We hire out screeding kit, and customers keep asking for something that spares them the hours on their knees. I want a small robot that levels semi-dry sand and cement screed to a rotating laser. Plan on 300 a year, at a build cost under €5,500. Hirers will drop it, drag it and return it caked in mortar.

It should finish a strip at least 700 mm wide at 50 m² an hour, within 3 mm under a 2 m straightedge, and get within 20 mm of a side wall. The tool has to reach 20 mm below the surface the machine stands on and lift 60 mm above it. Allow for 150 N of sideways mortar drag. The machine will stand on fresh screed, so keep the mean ground pressure under 6 kPa. The laser stands somewhere behind, and the robot should see it the whole time. The laser also needs a 24 V feed, up to 2 A.

Two people must be able to carry it, so 75 kg at most, and parked it must fit in 850 mm wide, 900 long and 600 high. Power comes from our blue 16 A, 230 V site leads, and I want it rated at 1,000 W. Expect sand, cement dust and splashes. Electrics to EN 60204-1, with 30 mA leakage protection and an emergency stop. Running gear gets wrecked first on hire machines, so yard staff must be able to swap it in five minutes without tools.

## Design

**1. Loads that size the machine**

- Carrying: 75 kg × 9.81 / 2 = 368 N per person.
- Ground: 736 N at 6 kPa needs 0.123 m² of contact.
- Sideways: 150 N at the tool, 347 mm ahead of the estimated mass centre.
- Pressing down too hard: the machine tips about its rear rollers at 736 × 257 / 604 = 313 N. That caps the upward force on the tool, whatever the lift motor can do.

**2. Standing on fresh screed**

The robot stands on the strip it has finished and works ahead of itself. Side rails would keep it off the floor, but they must be set and levelled in each room. Four wheels, even 186 mm wide, would each need 165 mm of contact length, so they would sink. Two belts, 186 mm wide with end rollers 388 mm apart, give 0.144 m², or 5.1 kPa at 75 kg.

Each belt has a 24 V worm motor. Its 8 N m becomes 10.7 N m through 12- and 16-tooth sprockets. With the head central, slipping a belt at a friction of 0.6 takes 221 N × 0.032 m = 7.1 N m, so grip is the limit there. The worm holds the machine without a brake. V-guides inside the belts' edges track them and keep sand off the ground run.

**3. A strip wider than the machine**

A full-width blade would meet 820 mm of mortar at once. Scaled from 150 N on a 124 mm tool, that is about 990 N, against 440 N of grip. A small head that sweeps sideways, then steps forward, keeps the force low.

The carriage travels ±283 mm between rubber stops. Its discs reach 127 mm from its middle, so the lane is 820 mm wide. The sweep motor ends at 120 mm, so the discs reach a side wall first.

A 60 mm step covers 0.049 m². Sweep and step take about 2.4 s at full speed; 50 m² an hour allows 3.5 s, which leaves 1.1 s for ramps.

I choose a rack over a toothed belt, which would need pulleys at the beam's ends. The rack sits behind the beam, teeth to the rear, away from the mortar. The gearhead's 4.3 N m on an 18 mm pitch radius gives 239 N against 150 N. A spring brake holds the carriage when power fails.

Two size 15 rails, 120 mm apart, carry four blocks. The tipping force, 313 N at 146 mm from the beam, puts about 380 N on each rail; one block is rated at 11.4 kN.

**4. Height without a chain of errors**

Receiver, column and tool rise as one rigid head. A receiver on the body would add the lift's position error to every reading. The discs still sit 262 mm ahead of the mast receiver, so one degree of pitch means 4.6 mm. A 0.05° inclinometer cuts that to 0.23 mm.

A stepper turns a Tr12 × 3 screw. Its lead angle is about 5°, so it holds itself in a bronze nut only above a friction of about 0.09. Greased and shaken it may creep; that is to be tested, and the motor needs a brake if it does. Head and clinging mortar weigh about 115 N; the lift is rated at 400 N. Two 16 mm shafts run in four ball bushes. With tipping and drag together a bush sees about 530 N if the push is central, within its 774 N. Pressed down on one disc's outer edge it could see about 900 N, so the bushes are a weak spot: larger ones, or more height between them, must bring that within the rating, to be tested.

**5. Rubbing without turning the robot**

One disc would try to slew the machine. Two discs turning against each other cancel their torques, so one motor drives both through four equal gears in a row. At 7 N m peak a tooth carries 7 / 0.02175 = 322 N, hence C45 steel gears in grease. Only acetal rubs the screed, in 15 mm wear plates that unscrew from above.

**6. Running gear that the yard can swap**

Belts, rollers and travel motors form one module under the body. Bolts would survive rough use, but they need tools. Two toggle latches hold it instead, and two pins locate it. A snag could lift a plain latch's lever and drop the module, so a sprung safety catch hooks over each lever's end.

Tapered side guides lead the body down at the rear. At the front, forked slots in the bulkhead land on horns of the track plates; the body then slides back 15 mm onto the pins. Signals and 24 V come down by two plugs that can't be swapped.

With the module away and the head raised, the body stands on its feet at 65 mm; the discs hang at 68 mm or more.

**7. Carrying and mains**

Each handle is 22 × 2 mm tube. Lifted at one bend, 368 N × 55 mm gives 35 MPa at its root. It is screwed through the flank's skin to the 10 mm side plate, so no thin sheet is loaded.

A potted supply gives 42 A at 24 V; all drives at their peaks and the laser draw 41 A. The stop button drops the contactor that feeds them. A fused lead feeds the laser. The fan draws air through foam mats, and the head's cables run in a chain of 38 mm radius on the deck.

**8. What €5,500 and 300 a year allow**

Castings would need a tool for each shape. I use flat plates, bar and folded sheet, mostly bolted so that a bent piece can be replaced, and catalogue 24 V drives. The beam alone gets an extrusion die: 216 m a year, and about 4.1 kg instead of 6.8 kg solid.

**Making**

- Frame, track and carriage plates: 6061, laser-cut, then drilled or milled. Bearing seats and edge threads set the 10 mm thickness.
- Beam: 6063 extrusion; both rail seats are milled in one set-up.
- Skins, box and lid: 304 sheet, laser-cut, and folded where they aren't flat; the box's walls are welded. The coloured sheet keeps its film on.
- Gear case, lift slide, base and crown: milled 6061, with related bores in one set-up.
- Rollers, shafts and spindles: turned.
- Ballast: 100 × 30 mm flat steel, sawn, drilled and painted.
- Bought: motors, rails, bearings, screw, belts, chains, latches, drivers and switchgear.

**Assembly and service**

1. Set the rollers on the centre plate, put on the belts and close with the track plates, which already carry the motors; add chains and guards.
2. Bolt up the frame, handles, beam and rails; run on the carriage with its lift, then fit the sweep drive and stops.
3. Fit the box; lower the body onto the module and latch it.
4. Drop in the wired electronics plate and close the lid.
5. Fit column, tool and mast receiver, then plug in. Screw on the ballast.
6. Test earths, limits and stop; set the receiver against the discs.

After each shift, wipe and oil the open rack and rails.

**Check against the brief**

- Strip 700 mm: met, 820 mm from stop to stop, or about 805 mm where successive steps meet. It is still over 725 mm if the carriage turns back where the end switches first see it.
- 50 m² an hour: to be tested; about 74 before ramps and pauses.
- 3 mm under 2 m: to be tested.
- Side wall, 20 mm: met on geometry; the discs lead the motor by 7 mm.
- Tool height: met, 26 mm below to 68 mm above at the limit switches.
- 150 N drag: the sweep drive meets it. Heading isn't shown: with the head central it holds thinly by the sum, at a guessed friction, and is to be tested. Without ballast, at 60 kg and a friction of 0.6, the belts would resist about 353 N × 142 mm = 50 N m; drag makes 52 N m and also pushes sideways. So a 4.5 kg steel block stands on each foot beside the mass centre, held by a hand screw and taken off for carrying. At 69 kg that gives 406 N × 142 mm = 58 N m with the head central. Turn and push together then take about (52 / 58)² + (150 / 406)² = 0.94 of the grip. The gyro corrects at each step. The added sideways push is to be tested at the ends of the sweep, where one belt carries most of the weight and the machine turns more easily. The grip there has to be worked out first; if it falls short, the ballast must grow or the cut shrink.
- Ground pressure: mean met, 5.1 kPa at 75 kg. At the end of a sweep, the front of the loaded belt may see three times that; marking is to be tested.
- Laser always in view: met on geometry. Lid fittings shade the column's receiver over part of the sweep, so an all-round one on a short mast is standard, at extra cost. The middle of its window stands at 489 mm, or 462 mm with the tool at its lowest; nothing else on the machine then rises above 452 mm. The column's own receiver is a spare.
- Laser feed: met, 2 A on a 3 A fuse.
- Mass: 60 kg nominal, about 66 kg by my piece-by-piece estimate, both without the 9 kg of ballast; to be weighed. The handles are centred on the mass centre, because the machine noses down if it is held further back. Beside the box the column would sweep too close to them, so they sit on the body's flanks, below the sweep motor's path.
- Size: met, 740 × 800 mm, and 592 mm high with the head raised and the mast receiver on.
- 230 V, 1,000 W: inlet met; power to be tested. The drives' rated shaft power is about 310 W. All peaks together take 984 W at 24 V, so the mains draw can briefly pass 1,000 W; the controller must cap the drives' combined current.
- Dust and splashes: missed; the vented box isn't for hosing. Caked machines will be hosed, so it must be sealed and cooled through its walls; the heat has to be worked out.
- Leakage protection and stop: met, both are fitted. EN 60204-1: to be tested.
- Running gear: no tools needed; five minutes to be tested.
- Drops and dragging: not shown. The buyer has to name a drop height; mast, column and latches must then be worked out and tested for it.
- €5,500: not costed; the parts list has to be priced before release. Flat plates, one extrusion die and catalogue drives serve it.

The sweep is unguarded and can pinch a hand at the box or end plates. That needs a risk assessment before hire. Pressure-sensitive edges on head and end plates must stop it; their depth has to be worked out from the stopping distance, which may cost speed. The open discs, 6.5 mm apart and turning against each other, can draw in fingers; they need a guard.

**Not yet fit to hire out: pinching, water and lift bushes**

The pressure-sensitive edges, the discs' guard, the sealed box and the stronger bushes aren't yet in the model that follows. All hold up its release.

design.py (build123d, millimetres) builds the pieces and their assembly, and ends with product, the parts list, where each made piece names the folder of its shop programs. Its other words: bodies: what moves as one, the first standing still; joins: how the copies of a body hold; joints: a tree, each at 0 in the pose drawn; stops: copies that meet at the end of a range; couples: gears, screws, belts and cables; rolls: how it runs on the floor; cables: drawn only; order: each copy with the way it comes from, and how far; show: about six seconds of the product at work; along: threaded on before the wire is fixed; bends: pressed aside as the other moves; digs: goes into the ground; yearly: how many are made in a year; spec: the ratings, loads, sizes and flows of such a product; drives: what moves each axis; tools: tool points with their payload. Part 1 of 5:

FILE: design.py
"""Laser floor screed robot: belt module, body, control box, beam, and a sweeping head that lifts two rubbing discs.

x runs across, y forward from the rear skin, z up from the floor. Plates and panels that stand once are
dimensioned from that datum, as on the general drawing; turned, bought and repeated pieces from their own.
"""

import math
from functools import cache

from build123d import *


PITCH = {3: 0.5, 4: 0.7, 5: 0.8, 6: 1, 8: 1.25, 16: 1.5}
CLEAR = {3: 3.4, 4: 4.5, 5: 5.5, 6: 6.6, 8: 9}
HEAD_BORE = {4: 8, 5: 10}
WAYS = {"+X": (1, 0, 0), "-X": (-1, 0, 0), "+Y": (0, 1, 0), "-Y": (0, -1, 0), "+Z": (0, 0, 1), "-Z": (0, 0, -1)}
LOW = (Align.CENTER, Align.CENTER, Align.MIN)
SIDES = (1, -1)  # right, left
PLATE = 10  # frame plates
BAR = 20  # square bars
LEAD_IN = 0.5
EDGE_BREAK, BRUSHED = 0.3, 0.2  # on cut edges that a hand meets: plates are chamfered in their programs or tumbled, thin sheet and sawn ends are brushed
TIGHT = 0.08  # interference of plugs and hubs in their tubes
RING_FIT, SHAFT_FIT = 0.012, 0.01  # a seat for a turning outer ring is so much under its size, one for a turning inner ring so much over: ISO fits M7 and m5
SLIDING_FIT, END_PLAY = 0.015, 0.2  # a standing outer ring slides in its seat, ISO fit H7, and has so much room behind it
BOND = 0.04  # play for retaining compound


def seats(way, level, points):
    """Places on a face square to an axis, their z pointing out of the work; points give the other two coordinates."""
    k = "XYZ".index(way[1])
    return [Plane((*p[:k], level, *p[k:]), x_dir=(0, 1, 0) if k == 0 else (1, 0, 0), z_dir=WAYS[way]).location for p in points]


def facing(way, x, y, z):
    return Pos(x, y, z) * seats(way, 0, [(0, 0)])[0]


def paired(points):
    return [(side * x, y) for side in SIDES for x, y in points]


def grid(xs, ys):
    return [(x, y) for x in xs for y in ys]


def flanks(x, points):
    """The same places on the right and on the left flank."""
    return seats("+X", x, points) + seats("-X", -x, points)


def below(places, depth):
    return [place * Pos(0, 0, -depth) for place in places]


# ---- Belt module
BELT_T, BELT_W = 2, 186
V_GUIDE, V_FOOT, V_PLAY, V_SLOPE = (8, 5), 84, 1, math.tan(math.radians(20))  # K8 guides inside both edges of a belt, so far from its middle
ROLLER_D, ROLLER_L, ROLLER_WALL = 60, 190, 3
ROLLER_Z = BELT_T + ROLLER_D / 2
DRIVE_Y, ROLLER_PITCH = 65, 97
SUPPORT_YS = [DRIVE_Y + k * ROLLER_PITCH for k in (1, 2, 3)]
IDLER_Y = DRIVE_Y + 4 * ROLLER_PITCH
CENTRE_HALF, TRACK_X = 10, 204  # faces between which a track runs
TRACK_OUT = TRACK_X + PLATE
TRACK_MID, TRACK_SPAN = (CENTRE_HALF + TRACK_X) / 2, TRACK_X - CENTRE_HALF
MODULE_LOW, MODULE_TOP, MODULE_FRONT = 8, 112, 490
NOSE = [(IDLER_Y + 12, MODULE_LOW), (IDLER_Y + 28, 24), (IDLER_Y + 28, 45), (MODULE_FRONT, 70)]  # the plates' front ends lie inside the belt's curve
HORN_END, HORN_TOP, HORN_STOP, FORK = 526, MODULE_TOP - 4, 5, (8, 16)  # the front bulkhead's forks drop over the track plates' horns and slide back on them
GUIDE_PLAY, SIDE_GUIDE_L, SIDE_GUIDE_TAPER, SIDE_GUIDE_HOLES = 0.4, 36, (8, 14), (-29, -16)
B6001, B6002, B698 = (12, 28, 8, 17.1), (15, 32, 9, 20.4), (8, 19, 6, 11.5)  # bore, outside, width, over the inner ring
PLUG_D, PLUG_L, PLUG_RIM, NECK_D = 54.5, 24, 2, 44
TUBE_HALF = V_FOOT - V_PLAY - PLUG_RIM
BEARING_OUT = ROLLER_L / 2 - 3  # a roller's bearings go in from its ends
AXLE_D, AXLE_BORE, AXLE_RECESS = 15, 7, 3
AXLE_COLLAR = 2 * (BEARING_OUT - B6001[2]) - 1
IDLER_END, JACK_REACH, JACK_L, JACK_X = 10, 25, 40, TRACK_SPAN / 2 + 4.5
SLEEVE_T, DRIVE_BORE, HUB_L, HUB_BORE = 3, 50.5, PLUG_L, 15
HUB_KEY_X = ROLLER_L / 2 - HUB_L / 2
CHAIN_PITCH, CHAIN_ROWS, CHAIN_LINKS, CHAIN_TEETH, CHAIN_CENTRES = 6.35, (0, 6.4), 44, (16, 12), 95.16  # 04C-2
CHAIN_X, SPROCKET_L, SHAFT_END = 221.5, 17, 237
SPROCKET_KEY_X, SPROCKET_KEY_L, SET_SCREW_X = 228.5, 14, 234.5
TRAVEL_Z = 91
CHAIN_SLOPE = math.asin((TRAVEL_Z - ROLLER_Z) / CHAIN_CENTRES)
TRAVEL_Y = DRIVE_Y + CHAIN_CENTRES * math.cos(CHAIN_SLOPE)
WORM_HOLES, CHAIN_ADJUST = grid((-12, 32), (-15, 15)), 3
GUARD_Y, GUARD_HALF, GUARD_FOOT, GUARD_DEEP, GUARD_T, GUARD_TOP = 106, 77, 16, 27, 1.5, MODULE_TOP - 0.5
TIE_YS, TIE_Z = (60, MODULE_FRONT - BAR / 2), MODULE_TOP - BAR / 2
PIN_X, PIN_D, PIN_IN, PIN_OUT = 160, 12, 12, 14
TWIN_DRIVER_X = 58
MEMBER_Y, MEMBER_T, MEMBER_TOP = -12, 5, 92
LATCH_PLATE_T = 4
LATCH_Y = MEMBER_Y - LATCH_PLATE_T
LEFT_PLATE, RIGHT_PLATE, LATCH_PLATE_LOW = (-233, -125), (71, 218), 6
SCRIBED, SCRIBE = [((-174, 82), (-162, 82)), ((-178, 39), (-178, 67))], 0.3  # two lines cut into the left latch plate
LATCH_XS, LATCH_HOLES = (-146, 131), (29, 39)
COVER_AT, COVER_D, COVER_T, ACCESS_D = (181, 49), 62, 1, 34
MODULE_GLANDS = [(-37, 49), (0, 49)]
MEMBER_ZS = (29, 60)

# ---- Body
BODY_HALF, BODY_LOW, DECK_Z, BODY_FRONT = 291, 65, 221, 503
SKIN_T, SKIN_FLANGE = 1, 12
FRAME_HALF, FRAME_TOP = BODY_HALF - SKIN_T, DECK_Z - SKIN_T
FRAME_X = FRAME_HALF - PLATE / 2  # middle of a side plate
NOTCH_HALF, LEDGE_T, LEDGE_HALF, LEDGE_W = 245, 4, 241, 40
LEDGE_TOP = MODULE_TOP + LEDGE_T
FOOT_T, FOOT_OUT = 8, 310
FRAME_LOW = BODY_LOW + FOOT_T
BALLAST, BALLAST_Y, BALLAST_POCKETS, HAND_SCREW_L = (30, 192, 100), 326, grid([-66], (-36, 36)), 40  # stands on the foot; its screw goes into the web between the side plate's windows
BODY_MID = (SKIN_T + BODY_FRONT) / 2
BODY_VENTS, BOX_VENTS, VENT_L, VENT_W = paired(grid([151], (146, 166, 186))), paired(grid([145], (252, 272, 292))), 102, 4
SKIN_HOLE, SKIN_HOLE_D = (-28, 167), 15
HATCH_AT, HATCH, SIDE_COVER, SIDE_COVER_T, SIDE_COVER_R = (100, 140), (110, 70), (170, 120), 15, 30
SIDE_COVER_HOLES, SIDE_COVER_HOLLOW = grid((-68, 68), (-42, 42)), (120, 108)
STRIP_L, STRIP_W, STRIP_T, STRIP_LATCH = 107, 15, 8, 70
STRIP_Y, STRIP_TOP = LATCH_Y + STRIP_W / 2, LEDGE_TOP + STRIP_T
STRIP_HOLES, KEEPER_HOLES = (8 - STRIP_LATCH, 99 - STRIP_LATCH), (-10, 10)
HOOK = (6.5, 121)  # the latch's loop lies this far behind the latch plate, at this height

# ---- Control box
BOX_HALF, BOX_REAR, BOX_FRONT, BOX_TOP, BOX_T = 225, 25, 380, 354, 1.5
BOX_MID = (BOX_REAR + BOX_FRONT) / 2
RIM, LID_TOP, LID_SKIRT, LID_T, LID_PLAY = 20, 366, 10.5, 1.5, 1.5
UPSTAND_IN, UPSTAND_TOP = RIM + LID_PLAY, LID_TOP - LID_T  # the lid rests on the upstand, with play all round
LID_SCREW_XS, LID_SCREW_Z, LID_SEAL = (-193, 0, 193), 360, (400, 6, 2)
FAN_AT, FAN_S, FAN_T, FAN_HOLES, FAN_BORE = (0, 299), 80, 25, grid((-35.75, 35.75), (-35.75, 35.75)), 76  # standard 80 mm fan
GX_AT, OUTLET_AT, BOX_GLAND_AT, EARTH_AT = (-75, 296), (66, 264), (125, 315), (-137, 282)
OUTLET_CUT, OUTLET_HOLES = (20, 27.5), (-20, 20)  # keyed DC coupler
HEAD_GROMMET, GROMMET_HOLE = (90, 250), 25
FLOOR_HOLE, FLOOR_HOLE_D = (207, 235), 20
BREAKER_AT, BREAKER_CUT, BREAKER_HOLES, BREAKER_DEEP = (290, 300), (37, 46), grid((-25, 25), [0]), 58  # in the right wall
MAT, MAT_WINDOW, MAT_CORNERS = (114, 56, 8), (46, 10), (4, 3)  # behind the box's slots
MAT_WINDOW_Y = BOX_VENTS[1][1] - EARTH_AT[1]  # level with the earth stud, between two slots
LID_EARTH_AT = (-172, 266)
STOP_AT, SELECTOR_AT, AERIAL_AT, METER_AT, INLET_AT = (-130, 299), (130, 299), (0, 313), (0, 267), (-172, 196)
PANEL_HOLE, METER_CUT = 22.3, (45, 26)  # standard holes for 22 mm controls and a 48 x 29 meter
INLET_Z, INLET_HOLES, INLET_FEET = 48, grid((-27, 27), (-30, 30)), [(-22, 28), (22, 28)]
BRACKET, BRACKET_LEG, BRACKET_H, BRACKET_HOLES = (50, 55), 22, 11, [(12, 38), (37, 12)]
BRACKETS = [Location((-152, 48, LID_TOP)), Location((171, 202, LID_TOP), (0, 0, 180))]
HANDLE_D, HANDLE_WALL, HANDLE_R = 22, 2, 30  # the bends leave a straight for the bender's clamp
HANDLE_Y, HANDLE_HALF, HANDLE_Z, HANDLE_OUT = 322, 90, 204, 346  # on the body's flanks, centred on the mass centre
HANDLE_YS = (HANDLE_Y - HANDLE_HALF, HANDLE_Y + HANDLE_HALF)
BEARER_YS = (BOX_MID - 150, BOX_MID + 150)
HANDLE_FLANGE = (26, 3)
POST_X, POST_LOW, POST_H = BOX_HALF - BOX_T - BAR / 2, DECK_Z + BOX_T, 30  # short posts take the box's screws, which come up through the bearers

# ---- Inside the box
TRAY_Z, TRAY_T, TRAY_HALF, TRAY_YS = DECK_Z + 10, 4, 193, (66, 353)
TRAY_TOP, STANDOFF_D = TRAY_Z + TRAY_T, 7.1
SUPPLY_AT, SUPPLY, SUPPLY_HOLES = (-60, 280), (250, 120, 41), grid((-85, 85), (-30, 30))
DRIVER_XS, DRIVER_Y, DRIVER, DRIVER_HOLES = (95, 135, 175), 205, (30, 104, 70), (-58, 58)
DIN_AT, DIN_L, DIN_H, DIN_HOLES = (-115, 146), 150, 7.5, (-68, 68)  # top-hat rail 35 x 7.5
EARTH_X, CONTROL_X, CONTACTOR_X, FUSES_X = [DIN_AT[0] + 38 * k - 57 for k in range(4)]
FILTER_AT, RADIO_AT, FLANGE_HOLES = (145, 295), (135, 100), (-36, 36)
BOARD_AT, BOARD, BOARD_T, BOARD_HOLES, BOARD_LIFT = (20, 150), (104, 100), 1.6, grid((-47, 47), (-45, 45)), 10
BOARD_Z = TRAY_TOP + BOARD_LIFT
PLUGS = {"stop": (-34, 44), "receiver": (-20, 44), "top": (-5, 44), "bottom": (8, 44), "supply": (30, 44), "right end": (46, 28), "left end": (46, 14), "drivers": (46, -2), "radio": (46, -20),
         "fan": (28, -44), "module": (-10, -44), "coil": (-46, -10)}  # on the controller board

# ---- Beam
BEAM_HALF, BEAM_LOW, BEAM_TOP, BEAM_T, BEAM_WALL = 360, 131, 305, 20, 4
BEAM_FACE = BODY_FRONT + BEAM_T
RAIL_ZS, WEB_ZS, WEB_T, BEAM_CROWN = (155, 275), (202, 245), 10, 14
RAIL_L, RAIL_XS, RAIL_W, RAIL_H = 712, [60 * k - 330 for k in range(12)], 15, 28  # size 15 profile rail
RAIL_SEAT, SEAT_W, SHOULDER = BEAM_FACE - 1, 17, (6, 2.5)  # each rail lies on a milled seat, against a milled shoulder
BLOCK_X, BLOCK_HOLES = 33, grid((-13, 13), (-13, 13))
MODULE, PINION_TEETH, RACK_TEETH, RACK_S, BACKLASH = 1.5, 24, 152, 15, 0.15
RACK_LOW, RACK_PITCH_Y = BEAM_TOP - RACK_S, BODY_FRONT - RACK_S + MODULE
PINION_Y = RACK_PITCH_Y - MODULE * PINION_TEETH / 2
MESH_ADJUST = 2  # the pinion's housing slides this far to set the backlash
END_T, END_ZS, BUFFER_Z, BUFFER_H = 6, (194, 253), 223, 15
SWITCH_X, SWITCH_Z = 322, 246  # 2 under the upper blocks
SWITCH_HOLES, BEAM_OUTLETS = paired([(270, 229)]), paired([(70, 213)])
LANE_Y = 409  # the drag chain lies on the deck
CARRIER_W, CARRIER_H, CARRIER_R, CARRIER_WALL, CARRIER_PITCH, CARRIER_LINKS = 44, 16, 38, 1.5, 20, 21
CARRIER_END, CARRIER_HOLES = (4, 24), grid([10], (-10, 10))

# ---- Carriage and lift
CARRIAGE_Y, CARRIAGE_HALF, CARRIAGE_LOW = RAIL_SEAT + RAIL_H, 62, BODY_LOW + 5  # it ends above the feet
CARRIAGE_FACE = CARRIAGE_Y + PLATE
SWEEP = BEAM_HALF - BUFFER_H - CARRIAGE_HALF
BRIDGE_Z, BRIDGE_HALF, BRIDGE_REAR = DECK_Z + 2 * CARRIER_R + CARRIER_H, 34, 387
BRIDGE_TOP = BRIDGE_Z + PLATE
GEARHEAD_TOP, GEARHEAD_S, GEARHEAD_H, GEARHEAD_HOLES, GEARHEAD_PILOT = RACK_LOW - 10, 54, 48, grid((-21, 21), (-21, 21)), 30
# The slide stands on the carriage plate. Base, shafts, crown and motor rise with the head, and close round it with cheeks and cover.
LIFT_Y, GUIDE_X, GUIDE_D, GUIDE_RECESS = 591, 27, 16, 5
LIFT = (-30, 70)
SLIDE_HALF, SLIDE_FRONT, SLIDE_LOW, SLIDE_TOP = 43, 612, 124, 212
BUSH_D, BUSH_L, WIPER_L = 28, 37, 5  # ball bush 16 x 28 x 37
LIFT_HALF, LIFT_REAR, BASE_T, CROWN_T = SLIDE_HALF + 1, CARRIAGE_FACE + 2, 12, 15
BASE_TOP, CROWN_LOW = SLIDE_LOW - LIFT[1], SLIDE_TOP - LIFT[0]
BASE_LOW, CROWN_TOP = BASE_TOP - BASE_T, CROWN_LOW + CROWN_T
SCREW_LEAD, SCREW_LOW, NUT_D, NUT_L, NUT_SINK, NUT_FLANGE, NUT_HOLES = 3, 110, 20, 25, 10, 5, (-16.5, 16.5)
NUT_Z = SLIDE_TOP - NUT_SINK
STEPPER_Z, STEPPER_S, STEPPER_L, STEPPER_PILOT = CROWN_TOP + 43, 56.4, 70, 38.1  # NEMA 23
STEPPER_HOLES = grid((-23.57, 23.57), (-23.57, 23.57))
SHIM_T, COUPLING_Z = 1, CROWN_TOP + 9.5
LIFT_SWITCH_X, LIFT_SWITCH_ZS, RELIEF_DEEP, OVERTRAVEL = 49, (212, 190), 5, 3  # the switches see the ends of a relief in the right cheek's edge
RELIEF_ZS = (LIFT_SWITCH_ZS[1] - LIFT[1] + OVERTRAVEL, LIFT_SWITCH_ZS[0] - LIFT[0] - OVERTRAVEL)

# ---- Column
COLUMN_HALF, COLUMN_REAR, COLUMN_TOP, COLUMN_DEEP, COLUMN_T = 50, 384, 427, 48, 1.5
CHEEK_T = COLUMN_HALF - LIFT_HALF
HOOD_TOP, HOOD_FRONT, ARCH_Z = 374, 627, BRIDGE_Z - LIFT[0] + 2
HOOD_GROMMET, HOOD_HOLE_D = (35.5, 355), 15
BROW_RUN = COLUMN_TOP - HOOD_TOP
MAST_SOCKET = Location((0, COLUMN_REAR + COLUMN_DEEP + BROW_RUN / 2, HOOD_TOP + BROW_RUN / 2), (-45, 0, 0))
WINDOW_W, WINDOW_ZS, WINDOW_PLATE = 29, (360, 421), (46, 1)
STUB_Y, STUB_D, STUB_H, STUB_PLATE = 407, 11, 14, (36, 38, 2)
TILT_AT, TILT, TILT_HOLES = (425, 384), (50, 24, 16), grid((-15, 15), [0])  # inside the left cheek

# ---- Tool; four equal gears in a row turn the discs against each other
GEAR_TEETH, GEAR_Z, GEAR_W, GEAR_BORE, GEAR_KEY_L = 29, 101, 15, 12, 12
GEAR_D, GEAR_TOP, GEAR_KEY_Z = MODULE * GEAR_TEETH, GEAR_Z + GEAR_W, GEAR_Z + GEAR_W / 2
MOTOR_X, SPINDLE_X = GEAR_D / 2, 1.5 * GEAR_D  # the idle gear stands opposite the motor
GEAR_PIN, GEAR_BUSH = (12, 40), (18, 25)
GEAR_BUSH_GRIP, GEAR_BUSH_PLAY = 0.03, 0.05  # the bush is pressed in on a mandrel that sizes its bore
TOOL_Y, DISC_D, DISC_Z, DISC_TOP, DISC_SEAT_Z = 669, 124, 1, 37, 20
PIN_SEAT_D, PIN_SEAT_LOW = 14, 28  # the spindle is thicker round the drive pin; the disc bears on the step below
WEAR_T, WEAR_CIRCLE, WEAR_SINK, INSERT = 15, 45, 4, (5, 8)  # 6 mm wear away before the inserts' holes open
CASE_LOW, CASE_TOP, CASE_W, CASE_ROOM, CASE_FLOOR, CASE_LID_T = 88, 120, 68, 49, 6, 8
TONGUE_REAR, TONGUE_R = SLIDE_FRONT + 1, 8.5
HOUSING_LOW, HOUSING_FLANGE, HOUSING_CIRCLE, SPIGOT = 40, 6, 29.5, (40, 2)
REGISTER_DEEP = SPIGOT[1] + 0.3  # a housing bears on its flange alone: its spigot ends clear of the register's floor
SEAL, WAVE_WASHER = (15, 30, 7), (26.4, 31.6, 0.4, 1.6)  # the washer is 3 high when free
SPINDLE_BEARING_ZS = (52, CASE_LOW + REGISTER_DEEP - B6002[2])
WASHER_SEAT_Z = SPINDLE_BEARING_ZS[0] - WAVE_WASHER[3]
DRIVE_PIN, DRIVE_PIN_Z, PIN_SLOT = (5, 40), 34, (46, 5.2, 7)
PLANETARY_PILOT, PLANETARY_HOLES = 40, grid((-18.4, 18.4), (-18.4, 18.4))

# ---- Screws: where each head bears
TIE_RODS = [(y, ROLLER_Z) for y in SUPPORT_YS]
TIE_SCREWS = flanks(TRACK_OUT, [(y, TIE_Z) for y in TIE_YS])
CENTRE_SCREWS = seats("+Z", MODULE_TOP, grid([0], TIE_YS))
WORM_SCREWS = flanks(TRACK_OUT, [(TRAVEL_Y + y, TRAVEL_Z + z) for y, z in WORM_HOLES])
GUARD_HOLES = grid((-GUARD_HALF - GUARD_FOOT / 2 - 1, GUARD_HALF + GUARD_FOOT / 2 + 1), [60])
GUARD_SCREWS = flanks(TRACK_OUT + GUARD_T, [(GUARD_Y + y, z) for y, z in GUARD_HOLES])
JACK_SCREWS = seats("+Y", IDLER_Y - JACK_REACH + JACK_L, paired([(TRACK_MID + s * JACK_X, ROLLER_Z) for s in SIDES]))
TWIN_DRIVER_SCREWS = seats("+Y", TIE_YS[0] + BAR / 2 + 3, paired([(TWIN_DRIVER_X, TIE_Z)]))
MEMBER_SCREWS = seats("-Y", MEMBER_Y, grid([TRACK_X + PLATE / 2], MEMBER_ZS))
LEFT_PLATE_SCREWS = seats("-Y", LATCH_Y, grid([-TRACK_X - PLATE / 2], MEMBER_ZS))
RIGHT_PLATE_SCREWS = seats("-Y", LATCH_Y, grid((82, 109), (19, 77)))
COVER_SCREW = seats("-Y", LATCH_Y - COVER_T, [(COVER_AT[0], COVER_AT[1] - 26)])
LATCH_SCREWS = seats("-Y", LATCH_Y - 2, grid(LATCH_XS, LATCH_HOLES))
CORNER_SCREWS = seats("-Y", 0, paired(grid([FRAME_X], (83, 139, 195))))
REAR_SCREWS = seats("-Y", 0, paired([(272, 205), *grid((79, 237), (128, 205))]))
FLANGE_SCREWS = seats("+Z", DECK_Z, paired(grid((91, 270), [SKIN_T + PLATE / 2])))
DECK_SCREWS = seats("+Z", DECK_Z, paired(grid([FRAME_X], [28 + 153 * k for k in range(4)])))
FRONT_SCREWS = seats("+Y", BODY_FRONT, paired(grid([FRAME_X], (85, 118))))
BEARER_SCREWS = flanks(BODY_HALF, grid(BEARER_YS, [FRAME_TOP - BAR / 2]))
BALLAST_SEATS = flanks(BODY_HALF + BALLAST[0], [(BALLAST_Y, FRAME_LOW + BALLAST[2] / 2)])
SIDE_SKIN_SCREWS = flanks(BODY_HALF, grid((260, 465), (87, 200)))
SIDE_COVER_SCREWS = flanks(BODY_HALF + SIDE_COVER_T - 5, [(HATCH_AT[0] + y, HATCH_AT[1] + z) for y, z in SIDE_COVER_HOLES])
FOOT_YS = (-192, 0, 192)
FOOT_SCREWS = seats("-Z", BODY_LOW, paired(grid([FRAME_X], [BODY_MID + y for y in FOOT_YS])))
LEDGE_SCREWS = seats("-Z", MODULE_TOP, paired(grid((40, 130, 220), [SKIN_T + PLATE / 2])))
SIDE_GUIDE_SCREWS = seats("-Z", MODULE_TOP - BAR, paired([(TRACK_X - GUIDE_PLAY + x, SKIN_T + PLATE / 2) for x in SIDE_GUIDE_HOLES]))
STRIP_SCREWS = seats("-Z", MODULE_TOP, [(x + way * hole, STRIP_Y) for x, way in zip(LATCH_XS, (1, -1)) for hole in STRIP_HOLES])
KEEPER_SCREWS = seats("+Z", STRIP_TOP + 2.5, [(x + hole, STRIP_Y) for x in LATCH_XS for hole in KEEPER_HOLES])
POST_POINTS = paired(grid([POST_X], BEARER_YS))
BOX_SCREWS = seats("-Z", FRAME_TOP - BAR, POST_POINTS)
LID_SCREWS = [seat for way, y in (("-Y", BOX_REAR + RIM - LID_T), ("+Y", BOX_FRONT - RIM + LID_T)) for seat in seats(way, y, grid(LID_SCREW_XS, [LID_SCREW_Z]))]
FAN_SCREWS = seats("-Y", BOX_REAR - 1.6, [(FAN_AT[0] + x, FAN_AT[1] + z) for x, z in FAN_HOLES])
OUTLET_SCREWS = seats("-Y", BOX_REAR - 3, [(OUTLET_AT[0], OUTLET_AT[1] + z) for z in OUTLET_HOLES])
BREAKER_SCREWS = seats("+X", BOX_HALF + 3, [(BREAKER_AT[0] + y, BREAKER_AT[1] + z) for y, z in BREAKER_HOLES])
HANDLE_SCREWS = [seat for way, side in (("-X", 1), ("+X", -1)) for seat in seats(way, side * (FRAME_HALF - PLATE), grid(HANDLE_YS, [HANDLE_Z]))]
BRACKET_SCREWS = [place * Pos(x, y, BOX_T) for place in BRACKETS for x, y in BRACKET_HOLES]
INLET_SCREWS = seats("-Y", INLET_AT[1] - 5, [(INLET_AT[0] + x, LID_TOP + INLET_Z + z) for x, z in INLET_HOLES])
INLET_FOOT_SCREWS = seats("-Z", LID_TOP - LID_T, [(INLET_AT[0] + x, INLET_AT[1] + y) for x, y in INLET_FEET])
TRAY_POINTS = [(-186, 76), (186, 76), (0, 210), (186, 322), (-180, 346)]
TRAY_SCREWS = seats("+Z", TRAY_TOP, TRAY_POINTS)
SUPPLY_SCREWS = seats("-Z", TRAY_Z, [(SUPPLY_AT[0] + x, SUPPLY_AT[1] + y) for x, y in SUPPLY_HOLES])
UNIT_SCREWS = seats("+Z", TRAY_TOP + 2, grid(DRIVER_XS, [DRIVER_Y + y for y in DRIVER_HOLES]) + [(x + hole, y) for x, y in (FILTER_AT, RADIO_AT) for hole in FLANGE_HOLES])
DIN_SCREWS = seats("+Z", TRAY_TOP + 1, [(DIN_AT[0] + x, DIN_AT[1]) for x in DIN_HOLES])
BOARD_POINTS = [(BOARD_AT[0] + x, BOARD_AT[1] + y) for x, y in BOARD_HOLES]
BEAM_SCREWS = seats("-Y", BODY_FRONT - PLATE, paired(grid((120, 240), (RAIL_ZS[0], WEB_ZS[0]))))
BEAM_CORNER_SCREWS = seats("+Y", BEAM_FACE, paired([(FRAME_X, WEB_ZS[0])]))
RAIL_SCREWS = seats("+Y", RAIL_SEAT + 9.7, grid(RAIL_XS, RAIL_ZS))
RACK_SCREWS = seats("+Y", BEAM_FACE, paired(grid((65, 195, 325), [RACK_LOW + RACK_S / 2])))
END_SCREWS = flanks(BEAM_HALF + END_T, grid([BODY_FRONT + BEAM_T / 2], WEB_ZS))
SWITCH_SCREWS = seats("-Y", BODY_FRONT, paired([(SWITCH_X, SWITCH_Z)]))
FIXED_END_SCREWS = seats("+Z", DECK_Z + 3, [(x, LANE_Y + y) for x, y in CARRIER_HOLES])
MOVING_END_SCREWS = seats("-Z", BRIDGE_Z - 3, [(x, LANE_Y + y) for x, y in CARRIER_HOLES])
BLOCK_SCREWS = seats("+Y", CARRIAGE_FACE - 4.5, [(x + a, z + b) for x, z in paired(grid([BLOCK_X], RAIL_ZS)) for a, b in BLOCK_HOLES])
LIFT_PLATE_SCREWS = seats("-Y", CARRIAGE_Y, paired(grid([32], (SLIDE_LOW + 7, SLIDE_TOP - 10))))
BRIDGE_SCREWS = seats("+Z", BRIDGE_TOP, paired(grid((10, 28), [CARRIAGE_Y + PLATE / 2])))
HOUSING_TOP_POINTS = paired(grid([27.5], (445, 477)))
HOUSING_TOP_SCREWS = seats("+Z", BRIDGE_TOP, HOUSING_TOP_POINTS)
GEARHEAD_SCREWS = seats("-Z", GEARHEAD_TOP - GEARHEAD_H + 5, [(x, PINION_Y + y) for x, y in GEARHEAD_HOLES])
GUIDE_POINTS = paired([(GUIDE_X, LIFT_Y)])
GUIDE_SCREWS = seats("-Z", BASE_LOW, GUIDE_POINTS) + seats("+Z", CROWN_TOP, GUIDE_POINTS)
STEPPER_SCREWS = seats("+Z", STEPPER_Z + 5, [(x, LIFT_Y + y) for x, y in STEPPER_HOLES])
NUT_SCREWS = seats("+Z", NUT_Z + NUT_FLANGE, [(0, LIFT_Y + y) for y in NUT_HOLES])
CHEEK_SCREWS = flanks(COLUMN_HALF, grid((LIFT_Y - 17.5, LIFT_Y + 15.5), (BASE_LOW + BASE_T / 2, CROWN_LOW + CROWN_T / 2)))
TONGUE_SCREWS = flanks(COLUMN_HALF, grid([TONGUE_REAR + 6.5], (CASE_LOW + 7, CASE_TOP - 7)))
CHEEK_X = COLUMN_HALF - CHEEK_T / 2
COLUMN_SCREWS = seats("-Y", COLUMN_REAR, paired(grid([CHEEK_X], (353, 405)))), seats("+Z", HOOD_TOP, paired(grid([CHEEK_X], (505, 600)))), seats("+Y", HOOD_FRONT, paired(grid([CHEEK_X], (60, 150, 240, 330))))
RECEIVER_SCREWS = seats("-Y", COLUMN_REAR - WINDOW_PLATE[1], paired([(19, 391)]))
STUB_SCREW = seats("-Z", COLUMN_TOP - COLUMN_T, [(0, STUB_Y)])
TILT_SCREWS = seats("-X", -COLUMN_HALF, [(TILT_AT[0] + y, TILT_AT[1] + z) for y, z in TILT_HOLES])
CASE_LID_SCREWS = seats("+Z", CASE_TOP + CASE_LID_T, grid((-SPINDLE_X, -5, SPINDLE_X), (TOOL_Y - HOUSING_CIRCLE, TOOL_Y + HOUSING_CIRCLE)))
PLANETARY_SCREWS = seats("-Z", CASE_TOP, [(MOTOR_X + x, TOOL_Y + y) for x, y in PLANETARY_HOLES])
SPINDLES = [Pos(side * SPINDLE_X, TOOL_Y, 0) for side in SIDES]
HOUSING_HOLES = [(HOUSING_CIRCLE, 0), (0, HOUSING_CIRCLE), (-HOUSING_CIRCLE, 0), (0, -HOUSING_CIRCLE)]
HOUSING_SCREWS = [place * seat for place in SPINDLES for seat in seats("-Z", CASE_LOW - HOUSING_FLANGE, HOUSING_HOLES)]
WEAR_HOLES = grid([0], (-WEAR_CIRCLE, WEAR_CIRCLE))  # a driver reaches both beside the gear case
WEAR_SCREWS = [place * seat for place in SPINDLES for seat in seats("+Z", DISC_TOP - WEAR_SINK, WEAR_HOLES)]


# ---- Features
def upright(y):
    """A sketch plane across the machine, with x and z as drawn; its normal points to the rear."""
    return Plane.XZ.offset(-y)


def block(xs, ys, zs, mode=Mode.ADD):
    with Locations((sum(xs) / 2, sum(ys) / 2, sum(zs) / 2)):
        Box(abs(xs[1] - xs[0]), abs(ys[1] - ys[0]), abs(zs[1] - zs[0]), mode=mode)


def boss(d, z0, z1, mode=Mode.ADD):
    with Locations((0, 0, (z0 + z1) / 2)):
        Cylinder(d / 2, abs(z1 - z0), mode=mode)


def window(xs, ys, radius):
    with Locations((sum(xs) / 2, sum(ys) / 2)):
        RectangleRounded(abs(xs[1] - xs[0]), abs(ys[1] - ys[0]), radius, mode=Mode.SUBTRACT)


def half_section(points):
    """Half the section of a round piece, as (diameter, z) corners."""
    with BuildSketch(Plane.XZ) as section:
        Polygon(*[(d / 2, z) for d, z in points], align=None)
    return section.sketch


def both_ends(points):
    return [*points, *[(d, -z) for d, z in points[::-1]]]


def bore(places, d, depth, lead_in=0):
    """Plain holes; a lead-in breaks the mouth."""
    mouth = [(d + 2 * lead_in, 0), (d, -lead_in)] if lead_in else [(d, 0)]
    with Locations(*places):
        add(Solid.revolve(half_section([(0, 0), *mouth, (d, -depth), (0, -depth)]).face(), 360, Axis.Z), mode=Mode.SUBTRACT)


def tapped(places, m, depth):
    """Blind threads: the tap drill goes two pitches deeper and ends in its point."""
    core, floor = m - PITCH[m], depth + 2 * PITCH[m]
    with Locations(*places):
        add(Solid.revolve(half_section([(0, 0), (m, 0), (m, -depth), (core, -depth), (core, -floor), (0, -floor - 0.3 * core)]).face(), 360, Axis.Z), mode=Mode.SUBTRACT)


def countersunk(places, m, depth):
    """Holes for ISO 10642 screws."""
    bore(places, CLEAR[m], depth, (2.24 * m - CLEAR[m]) / 2)


def counterbored(places, m, sink, depth):
    """Holes for ISO 4762 screws whose heads bear sink below the face."""
    bore(below(places, -sink), HEAD_BORE[m], sink)
    bore(places, CLEAR[m], depth)


def key_seat(z, shaft, width, length, depth):
    """A closed DIN 6885 keyway on the +x side of a shaft."""
    with BuildSketch(Plane.YZ.offset(shaft / 2 - depth)) as seat:
        with Locations((0, z)):
            SlotOverall(length, width, rotation=90)
    extrude(seat.sketch, amount=depth + 1, mode=Mode.SUBTRACT)


def keyed_bore(d, width, depth, zs):
    """A hub's bore with its DIN 6885 keyway on the +x side."""
    boss(d, *zs, Mode.SUBTRACT)
    block((0, d / 2 + depth), (-width / 2, width / 2), zs, Mode.SUBTRACT)


def beside(points, t):
    """The line that runs t to the left of an open polyline."""
    points = [Vector(p) for p in points]
    normals = [(b - a).normalized().rotate(Axis.Z, 90) for a, b in zip(points, points[1:])]
    return [p + (m + n) * (t / (1 + m.dot(n))) for p, m, n in zip(points, [normals[0], *normals], [*normals, normals[-1]])]


def folded(points, t):
    """The section of a sheet that lies to the left of a line, bent at a radius of its thickness."""
    near, far = [Vector(p) for p in points], beside(points, t)
    with BuildSketch() as section:
        Polygon(*near, *far[::-1], align=None)
        for k in range(1, len(near) - 1):
            left = (near[k] - near[k - 1]).cross(near[k + 1] - near[k]).Z > 0
            for corner, outside in ((near[k], left), (far[k], not left)):
                fillet(section.vertices().sort_by_distance(corner)[0], 2 * t if outside else t)
    return section.sketch


def break_edges(sheet, way):
    """Breaks a sheet's cut edges on the side that shows: its outermost face toward way, and all that the bends lead on to."""
    axis = Axis((0, 0, 0), WAYS[way])
    side, cut = [sheet.faces().filter_by(axis).sort_by(axis)[-1]], []
    for face in side:
        for edge in face.edges():
            other = next(other for other in sheet.faces() if other != face and edge in other.edges())
            if other.normal_at(edge @ 0.5).dot(face.normal_at(edge @ 0.5)) < 0.99:
                cut.append(edge)
            elif other not in side:
                side.append(other)
    chamfer(cut, BRUSHED)


# ---- Belt module
def jack_slot():
    """The open slot in which an idler axle is jacked forward."""
    window((IDLER_Y - JACK_REACH, MODULE_FRONT + 10), (ROLLER_Z - IDLER_END / 2 - 0.15, ROLLER_Z + IDLER_END / 2 + 0.15), 2)


def roller_seats(way, x):
    """On a face that a track runs against: the drive bearing's seat and the recesses that locate the axles."""
    bore(seats(way, x, [(DRIVE_Y, ROLLER_Z)]), B6001[1] + SLIDING_FIT, B6001[2] + END_PLAY, LEAD_IN)
    bore(seats(way, x, [(DRIVE_Y, ROLLER_Z)]), 22, PLATE)
    bore(seats(way, x, TIE_RODS), B6001[0], AXLE_RECESS, LEAD_IN)
    bore(seats(way, x, TIE_RODS), CLEAR[6], PLATE)


def make_centre_plate():
    rear, top, bar = DRIVE_Y - 25, 2 * ROLLER_Z - MODULE_LOW, MODULE_TOP - BAR
    (a, b), (c, d) = [(y - BAR / 2, y + BAR / 2) for y in TIE_YS]
    with BuildPart() as plate:
        with BuildSketch(Plane.YZ) as outline:  # a post rises to each tie bar
            Polygon((rear, MODULE_LOW), *NOSE, (d, bar), (c, bar), (c - 15, top), (b, top), (b, bar), (a, bar), (rear, top), align=None)
            fillet([v for v in outline.vertices() if v.Y < bar and v.X < NOSE[0][0]], 8)
            jack_slot()
        extrude(amount=CENTRE_HALF, both=True)
        roller_seats("+X", CENTRE_HALF)
        roller_seats("-X", -CENTRE_HALF)
        tapped(below(CENTRE_SCREWS, BAR), 6, 17)
    return plate.part


@cache
def make_right_track_plate():
    rear, stop = MEMBER_Y + MEMBER_T, HORN_END - HORN_STOP
    horn = [(MODULE_FRONT, MODULE_TOP - BAR), (HORN_END, MODULE_TOP - BAR), (HORN_END, MODULE_TOP), (stop, MODULE_TOP), (stop, HORN_TOP), (MODULE_FRONT, HORN_TOP), (MODULE_FRONT, MODULE_TOP)]
    with BuildPart() as plate:
        with BuildSketch(Plane.YZ.offset(TRACK_X)) as outline:
            Polygon((rear, MODULE_LOW), *NOSE, *horn, (460, MODULE_TOP), (410, 62), (260, 62), (210, MODULE_TOP), (rear, MODULE_TOP), align=None)
            fillet([v for v in outline.vertices() if 200 < v.X < NOSE[0][0]], 20)
            jack_slot()
        extrude(amount=PLATE)
        roller_seats("-X", TRACK_X)
        with BuildSketch(Plane.YZ.offset(TRACK_X)):  # the motor slides to tension its chain
            with Locations((TRAVEL_Y, TRAVEL_Z)):
                SlotCenterToCenter(CHAIN_ADJUST, 14)
                with Locations(*WORM_HOLES):
                    SlotCenterToCenter(CHAIN_ADJUST, CLEAR[4])
        extrude(amount=PLATE, mode=Mode.SUBTRACT)
        bore(TIE_SCREWS[:2], CLEAR[6], PLATE)
        bore(below(GUARD_SCREWS[:2], GUARD_T), 4, PLATE)
        tapped(below(MEMBER_SCREWS, MEMBER_T), 5, 14)
    return plate.part


def make_left_track_plate():
    with BuildPart() as plate:
        add(mirror(make_right_track_plate(), Plane.YZ, mode=Mode.PRIVATE))
    return plate.part


def bored_tube(d, wall, seat):
    """A roller's tube, bored at both ends for what is pressed in."""
    floor = ROLLER_L / 2 - PLUG_L - 2
    with BuildPart() as tube:
        revolve(half_section(both_ends([(d, TUBE_HALF), (seat + 2 * LEAD_IN, TUBE_HALF), (seat, TUBE_HALF - LEAD_IN), (seat, floor), (d - 2 * wall, floor)])), Axis.Z)
    return tube.part


def roller_end(spigot):
    """The outside of a plug or hub: the neck that a belt's guide passes, the flank that it runs against, the rim and the spigot."""
    rim, seat = ROLLER_D - 1, ROLLER_L / 2 - TUBE_HALF
    flank = seat - PLUG_RIM
    return [(NECK_D, 0), (NECK_D, flank - (rim - NECK_D) / 2 * V_SLOPE), (rim, flank), (rim, seat), (spigot, seat), (spigot, PLUG_L - 1), (spigot - 1, PLUG_L)]


def make_roller_tube():
    return bored_tube(ROLLER_D, ROLLER_WALL, PLUG_D)


def make_roller_plug():
    seat, ring, web = ROLLER_L / 2 - BEARING_OUT + B6001[2], B6001[1] - RING_FIT, 16
    with BuildPart() as plug:  # a drift reaches the outer ring through the other end's plug
        revolve(half_section([*roller_end(PLUG_D + TIGHT), (46, PLUG_L), (46, web), (24, web), (24, seat), (ring, seat), (ring, LEAD_IN), (ring + 2 * LEAD_IN, 0)]), Axis.Z)
    return plug.part


def make_bearing_shield():
    """Takes a roller's side load from the inner ring to the plate, and shuts the plug's mouth but for a narrow gap."""
    way, d, length = B6001[0] + 0.1, B6001[1] - 0.6, TRACK_SPAN / 2 - END_PLAY - BEARING_OUT
    with BuildPart() as shield:
        revolve(half_section([(way, 0), (16, 0), (16, 0.5), (d, 0.5), (d, length), (way, length)]), Axis.Z)
    return shield.part


def make_support_axle():
    end, d = TRACK_SPAN / 2 + AXLE_RECESS, B6001[0] - 0.02
    with BuildPart() as axle:
        revolve(half_section(both_ends([(AXLE_BORE, end), (d - 1, end), (d, end - LEAD_IN), (d, AXLE_COLLAR / 2), (AXLE_D, AXLE_COLLAR / 2)])), Axis.Z)
    return axle.part


def make_idler_axle():
    end, shoulder, d = TRACK_SPAN / 2 + PLATE - 0.3, TRACK_SPAN / 2 - 0.2, B6001[0] - 0.02
    with BuildPart() as axle:
        revolve(half_section(both_ends([(0, end), (IDLER_END - 1, end), (IDLER_END, end - LEAD_IN), (IDLER_END, shoulder), (d - 0.6, shoulder), (d, shoulder - 0.3),
                                        (d, AXLE_COLLAR / 2), (AXLE_D, AXLE_COLLAR / 2)])), Axis.Z)
        bore(seats("+X", IDLER_END / 2, grid([0], (-JACK_X, JACK_X))), 5, IDLER_END)
    return axle.part


def make_drive_shaft():
    half, collar, seat, d = TRACK_SPAN / 2, ROLLER_L / 2 - HUB_L - 0.2, HUB_BORE + 0.03, B6001[0] + SHAFT_FIT
    inner, outer, run_out, end = -half - B6001[2] + 0.5, SHAFT_END - TRACK_MID, half + B6001[2] + 1, B6001[0] - 0.02
    with BuildPart() as shaft:
        revolve(half_section([(0, inner), (d - 1, inner), (d, inner + LEAD_IN), (d, -half), (seat - 0.6, -half), (seat, 0.3 - half), (seat, -collar), (18, -collar),
                              (18, collar), (seat, collar), (seat, half - 0.3), (seat - 0.6, half), (d, half), (d, run_out), (end, run_out + 1),
                              (end, outer - LEAD_IN), (end - 1, outer), (0, outer)]), Axis.Z)
        for z in (-HUB_KEY_X, HUB_KEY_X):
            key_seat(z, HUB_BORE, 5, 16, 3)
        key_seat(SPROCKET_KEY_X - TRACK_MID, B6001[0], 4, SPROCKET_KEY_L, 2.5)
    return shaft.part


def make_drive_hub():
    with BuildPart() as hub:
        revolve(half_section([(HUB_BORE, 0), *roller_end(DRIVE_BORE + TIGHT), (HUB_BORE + 2 * LEAD_IN, HUB_L), (HUB_BORE, HUB_L - LEAD_IN)]), Axis.Z)
        keyed_bore(HUB_BORE, 5, 2.3, (0, HUB_L))
    return hub.part


def make_drive_tube():
    return bored_tube(ROLLER_D - 2 * SLEEVE_T, 2, DRIVE_BORE)


def make_drive_sleeve():
    with BuildPart() as sleeve:
        Cylinder(ROLLER_D / 2, 2 * TUBE_HALF)
        Cylinder(ROLLER_D / 2 - SLEEVE_T + 0.05, ROLLER_L, mode=Mode.SUBTRACT)  # room for the glue
    return sleeve.part


def make_tie_bar():
    with BuildPart() as bar:
        Box(2 * TRACK_X, BAR, BAR)
        tapped(flanks(TRACK_X, [(0, 0)]), 6, 14)
        bore(seats("+Y", BAR / 2, paired([(PIN_X, 0)])), PIN_D - 2, BAR, LEAD_IN)
        bore(seats("+Y", BAR / 2, paired([(TWIN_DRIVER_X, 0)])), 4, BAR)
        bore(seats("+Z", BAR / 2, [(0, 0)]), CLEAR[6], BAR)
    return bar.part


def make_locating_pin():
    shank, d = PIN_D - 2 - BOND, PIN_D - 0.2
    with BuildPart() as pin:
        revolve(half_section([(0, -PIN_IN), (shank - 1, -PIN_IN), (shank, 1 - PIN_IN), (shank, 0), (d, 0), (d, PIN_OUT - 3), (d - 4, PIN_OUT), (0, PIN_OUT)]), Axis.Z)
    return pin.part


def make_chain_guard():
    """A case that is closed all round; a bead of sealant shuts its rim and corners."""
    foot, deep, gap = GUARD_HALF + GUARD_FOOT, GUARD_DEEP - GUARD_T, 0.15
    low, top, flat = MODULE_LOW + GUARD_T, GUARD_TOP - GUARD_T, deep - GUARD_T
    hat = [(0, foot), (0, GUARD_HALF), (deep, GUARD_HALF), (deep, -GUARD_HALF), (0, -GUARD_HALF), (0, -foot)]
    with BuildPart() as guard:
        extrude(Plane.XY.offset(low + gap) * folded(hat, GUARD_T), amount=top - low - 2 * gap, dir=(0, 0, 1))
        for z, side in zip((low, top), SIDES):
            block((flat, GUARD_DEEP), (-foot, foot), (z, z + side * GUARD_T), Mode.SUBTRACT)
            block((gap, flat), (-GUARD_HALF - GUARD_T, GUARD_HALF + GUARD_T), (z, z - side * GUARD_T))  # floor and roof lap the walls
        extrude(Plane.XZ * folded([(gap, top), (deep, top), (deep, low), (gap, low)], GUARD_T), amount=GUARD_HALF - GUARD_T, both=True)
        bore(seats("+X", GUARD_T, GUARD_HOLES), CLEAR[4], GUARD_T)
    return guard.part


def make_rear_member():
    with BuildPart() as member:
        block((-TRACK_OUT - 3, TRACK_OUT + 3), (MEMBER_Y, MEMBER_Y + MEMBER_T), (MODULE_LOW, MEMBER_TOP))
        countersunk(MEMBER_SCREWS, 5, MEMBER_T)
        bore(below(LEFT_PLATE_SCREWS, LATCH_PLATE_T), CLEAR[5], MEMBER_T)
        bore(below(RIGHT_PLATE_SCREWS, LATCH_PLATE_T), 5, MEMBER_T)
        bore(below(LATCH_SCREWS, 2 + LATCH_PLATE_T), 4, MEMBER_T)
        bore(below(COVER_SCREW, COVER_T + LATCH_PLATE_T), CLEAR[4], MEMBER_T)
        bore(seats("-Y", MEMBER_Y, MODULE_GLANDS), 16, MEMBER_T)  # M16 x 1.5
        bore(seats("-Y", MEMBER_Y, [COVER_AT]), ACCESS_D, MEMBER_T)  # a look at the belt's edge
    return member.part


def make_left_latch_plate():
    x0, x1 = LEFT_PLATE
    with BuildPart() as plate:
        with BuildSketch(upright(MEMBER_Y)) as outline:
            Polygon((x0, MODULE_TOP), (x0, LATCH_PLATE_LOW + 16), (x0 + 12, LATCH_PLATE_LOW), (x1, LATCH_PLATE_LOW), (x1, MODULE_TOP), align=None)
            fillet([v for v in outline.vertices() if v.X < x0 + 20 and v.Y < 50], 8)
            with Locations((-211, 101), (-171, 104), (-171, 94), (-171, 48)):  # spare holes
                Circle(2.1, mode=Mode.SUBTRACT)
        extrude(amount=LATCH_PLATE_T)
        bore(LEFT_PLATE_SCREWS, CLEAR[5], LATCH_PLATE_T)
        bore(below(LATCH_SCREWS[:2], 2), CLEAR[4], LATCH_PLATE_T)
        for (xa, za), (xb, zb) in SCRIBED:
            block((xa - SCRIBE / 2, xb + SCRIBE / 2), (LATCH_Y, LATCH_Y + SCRIBE), (za - SCRIBE / 2, zb + SCRIBE / 2), Mode.SUBTRACT)
    return plate.part


def make_right_latch_plate():
    x0, x1 = RIGHT_PLATE
    with BuildPart() as plate:
        with BuildSketch(upright(MEMBER_Y)) as outline:
            Polygon((x0, MODULE_TOP), (x0, LATCH_PLATE_LOW), (x1, LATCH_PLATE_LOW), (x1, MODULE_TOP), align=None)
            fillet(outline.vertices().sort_by_distance((x1, 0))[0], 8)
            window((x1 - 6, x1 + 10), (38, 68), 2)
            with Locations(*grid((86, 102, 118, 174, 190, 206), [104])):  # spare holes
                Circle(2.1, mode=Mode.SUBTRACT)
            with Locations(COVER_AT):
                Circle(ACCESS_D / 2, mode=Mode.SUBTRACT)
        extrude(amount=LATCH_PLATE_T)
        bore(RIGHT_PLATE_SCREWS, CLEAR[5], LATCH_PLATE_T)
        bore(below(LATCH_SCREWS[2:], 2), CLEAR[4], LATCH_PLATE_T)
        bore(below(COVER_SCREW, COVER_T), 4, LATCH_PLATE_T)
    return plate.part


def make_round_cover():
    with BuildPart() as cover:
        with BuildSketch(upright(LATCH_Y)):
            with Locations(COVER_AT):
                Circle(COVER_D / 2)
        extrude(amount=COVER_T)
        bore(COVER_SCREW, CLEAR[4], COVER_T)
    return cover.part

# ---- Body
def arch(half, low, top, notch):
    """The body's outline across: a leg on each side of the module."""
    Polygon((-half, low), (-NOTCH_HALF, low), (-NOTCH_HALF, notch), (NOTCH_HALF, notch), (NOTCH_HALF, low), (half, low), (half, top), (-half, top), align=None)


def make_rear_bulkhead():
    with BuildPart() as plate:
        with BuildSketch(upright(SKIN_T + PLATE)):
            arch(FRAME_HALF, FRAME_LOW, FRAME_TOP, LEDGE_TOP)
            for xs in ((-225, -89), (-69, 69), (89, 225)):
                window(xs, (138, 194), 8)
        extrude(amount=PLATE)
        chamfer(plate.edges().filter_by(Axis.X).group_by(Axis.Z)[-1].sort_by(Axis.Y)[0], SKIN_T)  # clears the bend of the skin
        bore(below(CORNER_SCREWS, SKIN_T), CLEAR[4], PLATE)
        bore(below(REAR_SCREWS, SKIN_T), 4, PLATE)
        tapped(below(FLANGE_SCREWS, SKIN_T), 4, 8.5)
        tapped(below(LEDGE_SCREWS, LEDGE_T), 4, 10)
        tapped(below(SIDE_GUIDE_SCREWS, BAR + LEDGE_T), 4, 12)
    return plate.part


def make_front_bulkhead():
    low, seat, x0, x1 = TIE_Z - 16, HORN_TOP + 0.2, TRACK_X - GUIDE_PLAY, TRACK_OUT + GUIDE_PLAY
    fork = [(x0 - FORK[0], low), (x1 + FORK[0], low), (x1, low + FORK[1]), (x1, seat), (x0, seat), (x0, low + FORK[1])]
    with BuildPart() as plate:
        with BuildSketch(upright(BODY_FRONT)):
            arch(FRAME_HALF, FRAME_LOW, FRAME_TOP, low)
            for side in SIDES:
                Polygon(*[(side * x, z) for x, z in fork[::side]], align=None, mode=Mode.SUBTRACT)
            for xs in ((-222, -138), (-102, 102), (138, 222)):
                window(xs, (BEAM_LOW + 4, 200), 8)
        extrude(amount=PLATE)
        bore(FRONT_SCREWS + below(BEAM_CORNER_SCREWS, BEAM_T), CLEAR[5], PLATE)
        bore(BEAM_SCREWS, CLEAR[6], PLATE)
        bore(seats("+Y", BODY_FRONT, BEAM_OUTLETS), 12, PLATE)
        bore(seats("-Y", BODY_FRONT - PLATE, paired([(PIN_X, TIE_Z)])), 18, PLATE, LEAD_IN)
    return plate.part


def make_side_plate():
    with BuildPart() as plate:
        block((FRAME_HALF - PLATE, FRAME_HALF), (SKIN_T + PLATE, BODY_FRONT - PLATE), (FRAME_LOW, FRAME_TOP))
        with BuildSketch(Plane.YZ.offset(FRAME_HALF - PLATE)):
            with Locations(HATCH_AT):
                RectangleRounded(*HATCH, 12)
            with Locations(*grid((252, 400), [143])):
                RectangleRounded(130, 90, 12)
        extrude(amount=PLATE, mode=Mode.SUBTRACT)
        bore(below(BEARER_SCREWS[:2], SKIN_T), CLEAR[6], PLATE)
        bore(HANDLE_SCREWS[:2], CLEAR[8], PLATE)
        bore(below(BALLAST_SEATS[:1], BALLAST[0] + SKIN_T), 8, PLATE)  # M8
        bore(below(SIDE_SKIN_SCREWS[:4], SKIN_T) + below(SIDE_COVER_SCREWS[:4], SIDE_COVER_T - 5 + SKIN_T), 4, PLATE)
        tapped(below(CORNER_SCREWS[:3], SKIN_T + PLATE), 4, 11)
        tapped(below(FRONT_SCREWS[:2], PLATE) + below(BEAM_CORNER_SCREWS[:1], BEAM_T + PLATE), 5, 12)
        tapped(below(DECK_SCREWS[:4], SKIN_T), 4, 8.5)
        tapped(below(FOOT_SCREWS[:3], FOOT_T), 5, 10)
    return plate.part


def make_bearer():
    with BuildPart() as bar:
        Box(2 * (FRAME_HALF - PLATE), BAR, BAR)
        tapped(flanks(FRAME_HALF - PLATE, [(0, 0)]), 6, 16)
        bore(seats("+Z", BAR / 2, paired([(POST_X, 0)])), CLEAR[8], BAR)
    return bar.part


def make_foot():
    with BuildPart() as foot:
        block((NOTCH_HALF, FOOT_OUT), (SKIN_T - BODY_MID, BODY_MID - SKIN_T), (0, FOOT_T))
        fillet(foot.edges().filter_by(Axis.Z).group_by(Axis.X)[-1], 4)
        countersunk(seats("-Z", 0, grid([FRAME_X], FOOT_YS)), 5, FOOT_T)
    return foot.part


def make_ledge():
    with BuildPart() as ledge:
        block((-LEDGE_HALF, LEDGE_HALF), (LATCH_Y, LATCH_Y + LEDGE_W), (MODULE_TOP, LEDGE_TOP))
        countersunk(LEDGE_SCREWS + STRIP_SCREWS, 4, LEDGE_T)
        bore(below(SIDE_GUIDE_SCREWS, BAR), CLEAR[4], LEDGE_T)
    return ledge.part


def make_side_guide():
    """Hangs under the ledge and leads the body down inside a track plate."""
    with BuildPart() as guide:
        with BuildSketch(Plane.XZ):
            Polygon((-SIDE_GUIDE_L, 0), (-SIDE_GUIDE_L, -BAR), (-SIDE_GUIDE_TAPER[0], -BAR), (0, SIDE_GUIDE_TAPER[1] - BAR), (0, 0), align=None)
        extrude(amount=PLATE / 2, both=True)
        bore(seats("+Z", 0, grid(SIDE_GUIDE_HOLES, [0])), CLEAR[4], BAR)
    return guide.part


def make_keeper_strip():
    with BuildPart() as strip:
        block((-STRIP_LATCH, STRIP_L - STRIP_LATCH), (-STRIP_W / 2, STRIP_W / 2), (0, STRIP_T))
        bore(seats("+Z", STRIP_T, grid((*STRIP_HOLES, STRIP_HOLES[0] + 12, *KEEPER_HOLES), [0])), 4, STRIP_T)
    return strip.part


def vents(places, y, t):
    with BuildSketch(upright(y + t)) as slots:
        with Locations(*places):
            SlotOverall(VENT_L, VENT_W)
    extrude(slots.sketch, amount=t, mode=Mode.SUBTRACT)


def make_rear_skin():
    with BuildPart() as skin:
        extrude(Plane.YZ * folded([(SKIN_FLANGE, DECK_Z), (0, DECK_Z), (0, BODY_LOW)], SKIN_T), amount=BODY_HALF, both=True)
        block((-NOTCH_HALF, NOTCH_HALF), (0, SKIN_T), (BODY_LOW, LEDGE_TOP), Mode.SUBTRACT)
        vents(BODY_VENTS, 0, SKIN_T)
        break_edges(skin, "-Y")
        bore(seats("-Y", 0, [SKIN_HOLE]), SKIN_HOLE_D, SKIN_T)
        bore(seats("-Y", 0, paired([(251, 83)])), 4.2, SKIN_T)  # spare holes
        bore(CORNER_SCREWS + REAR_SCREWS + FLANGE_SCREWS, CLEAR[4], SKIN_T)
    return skin.part
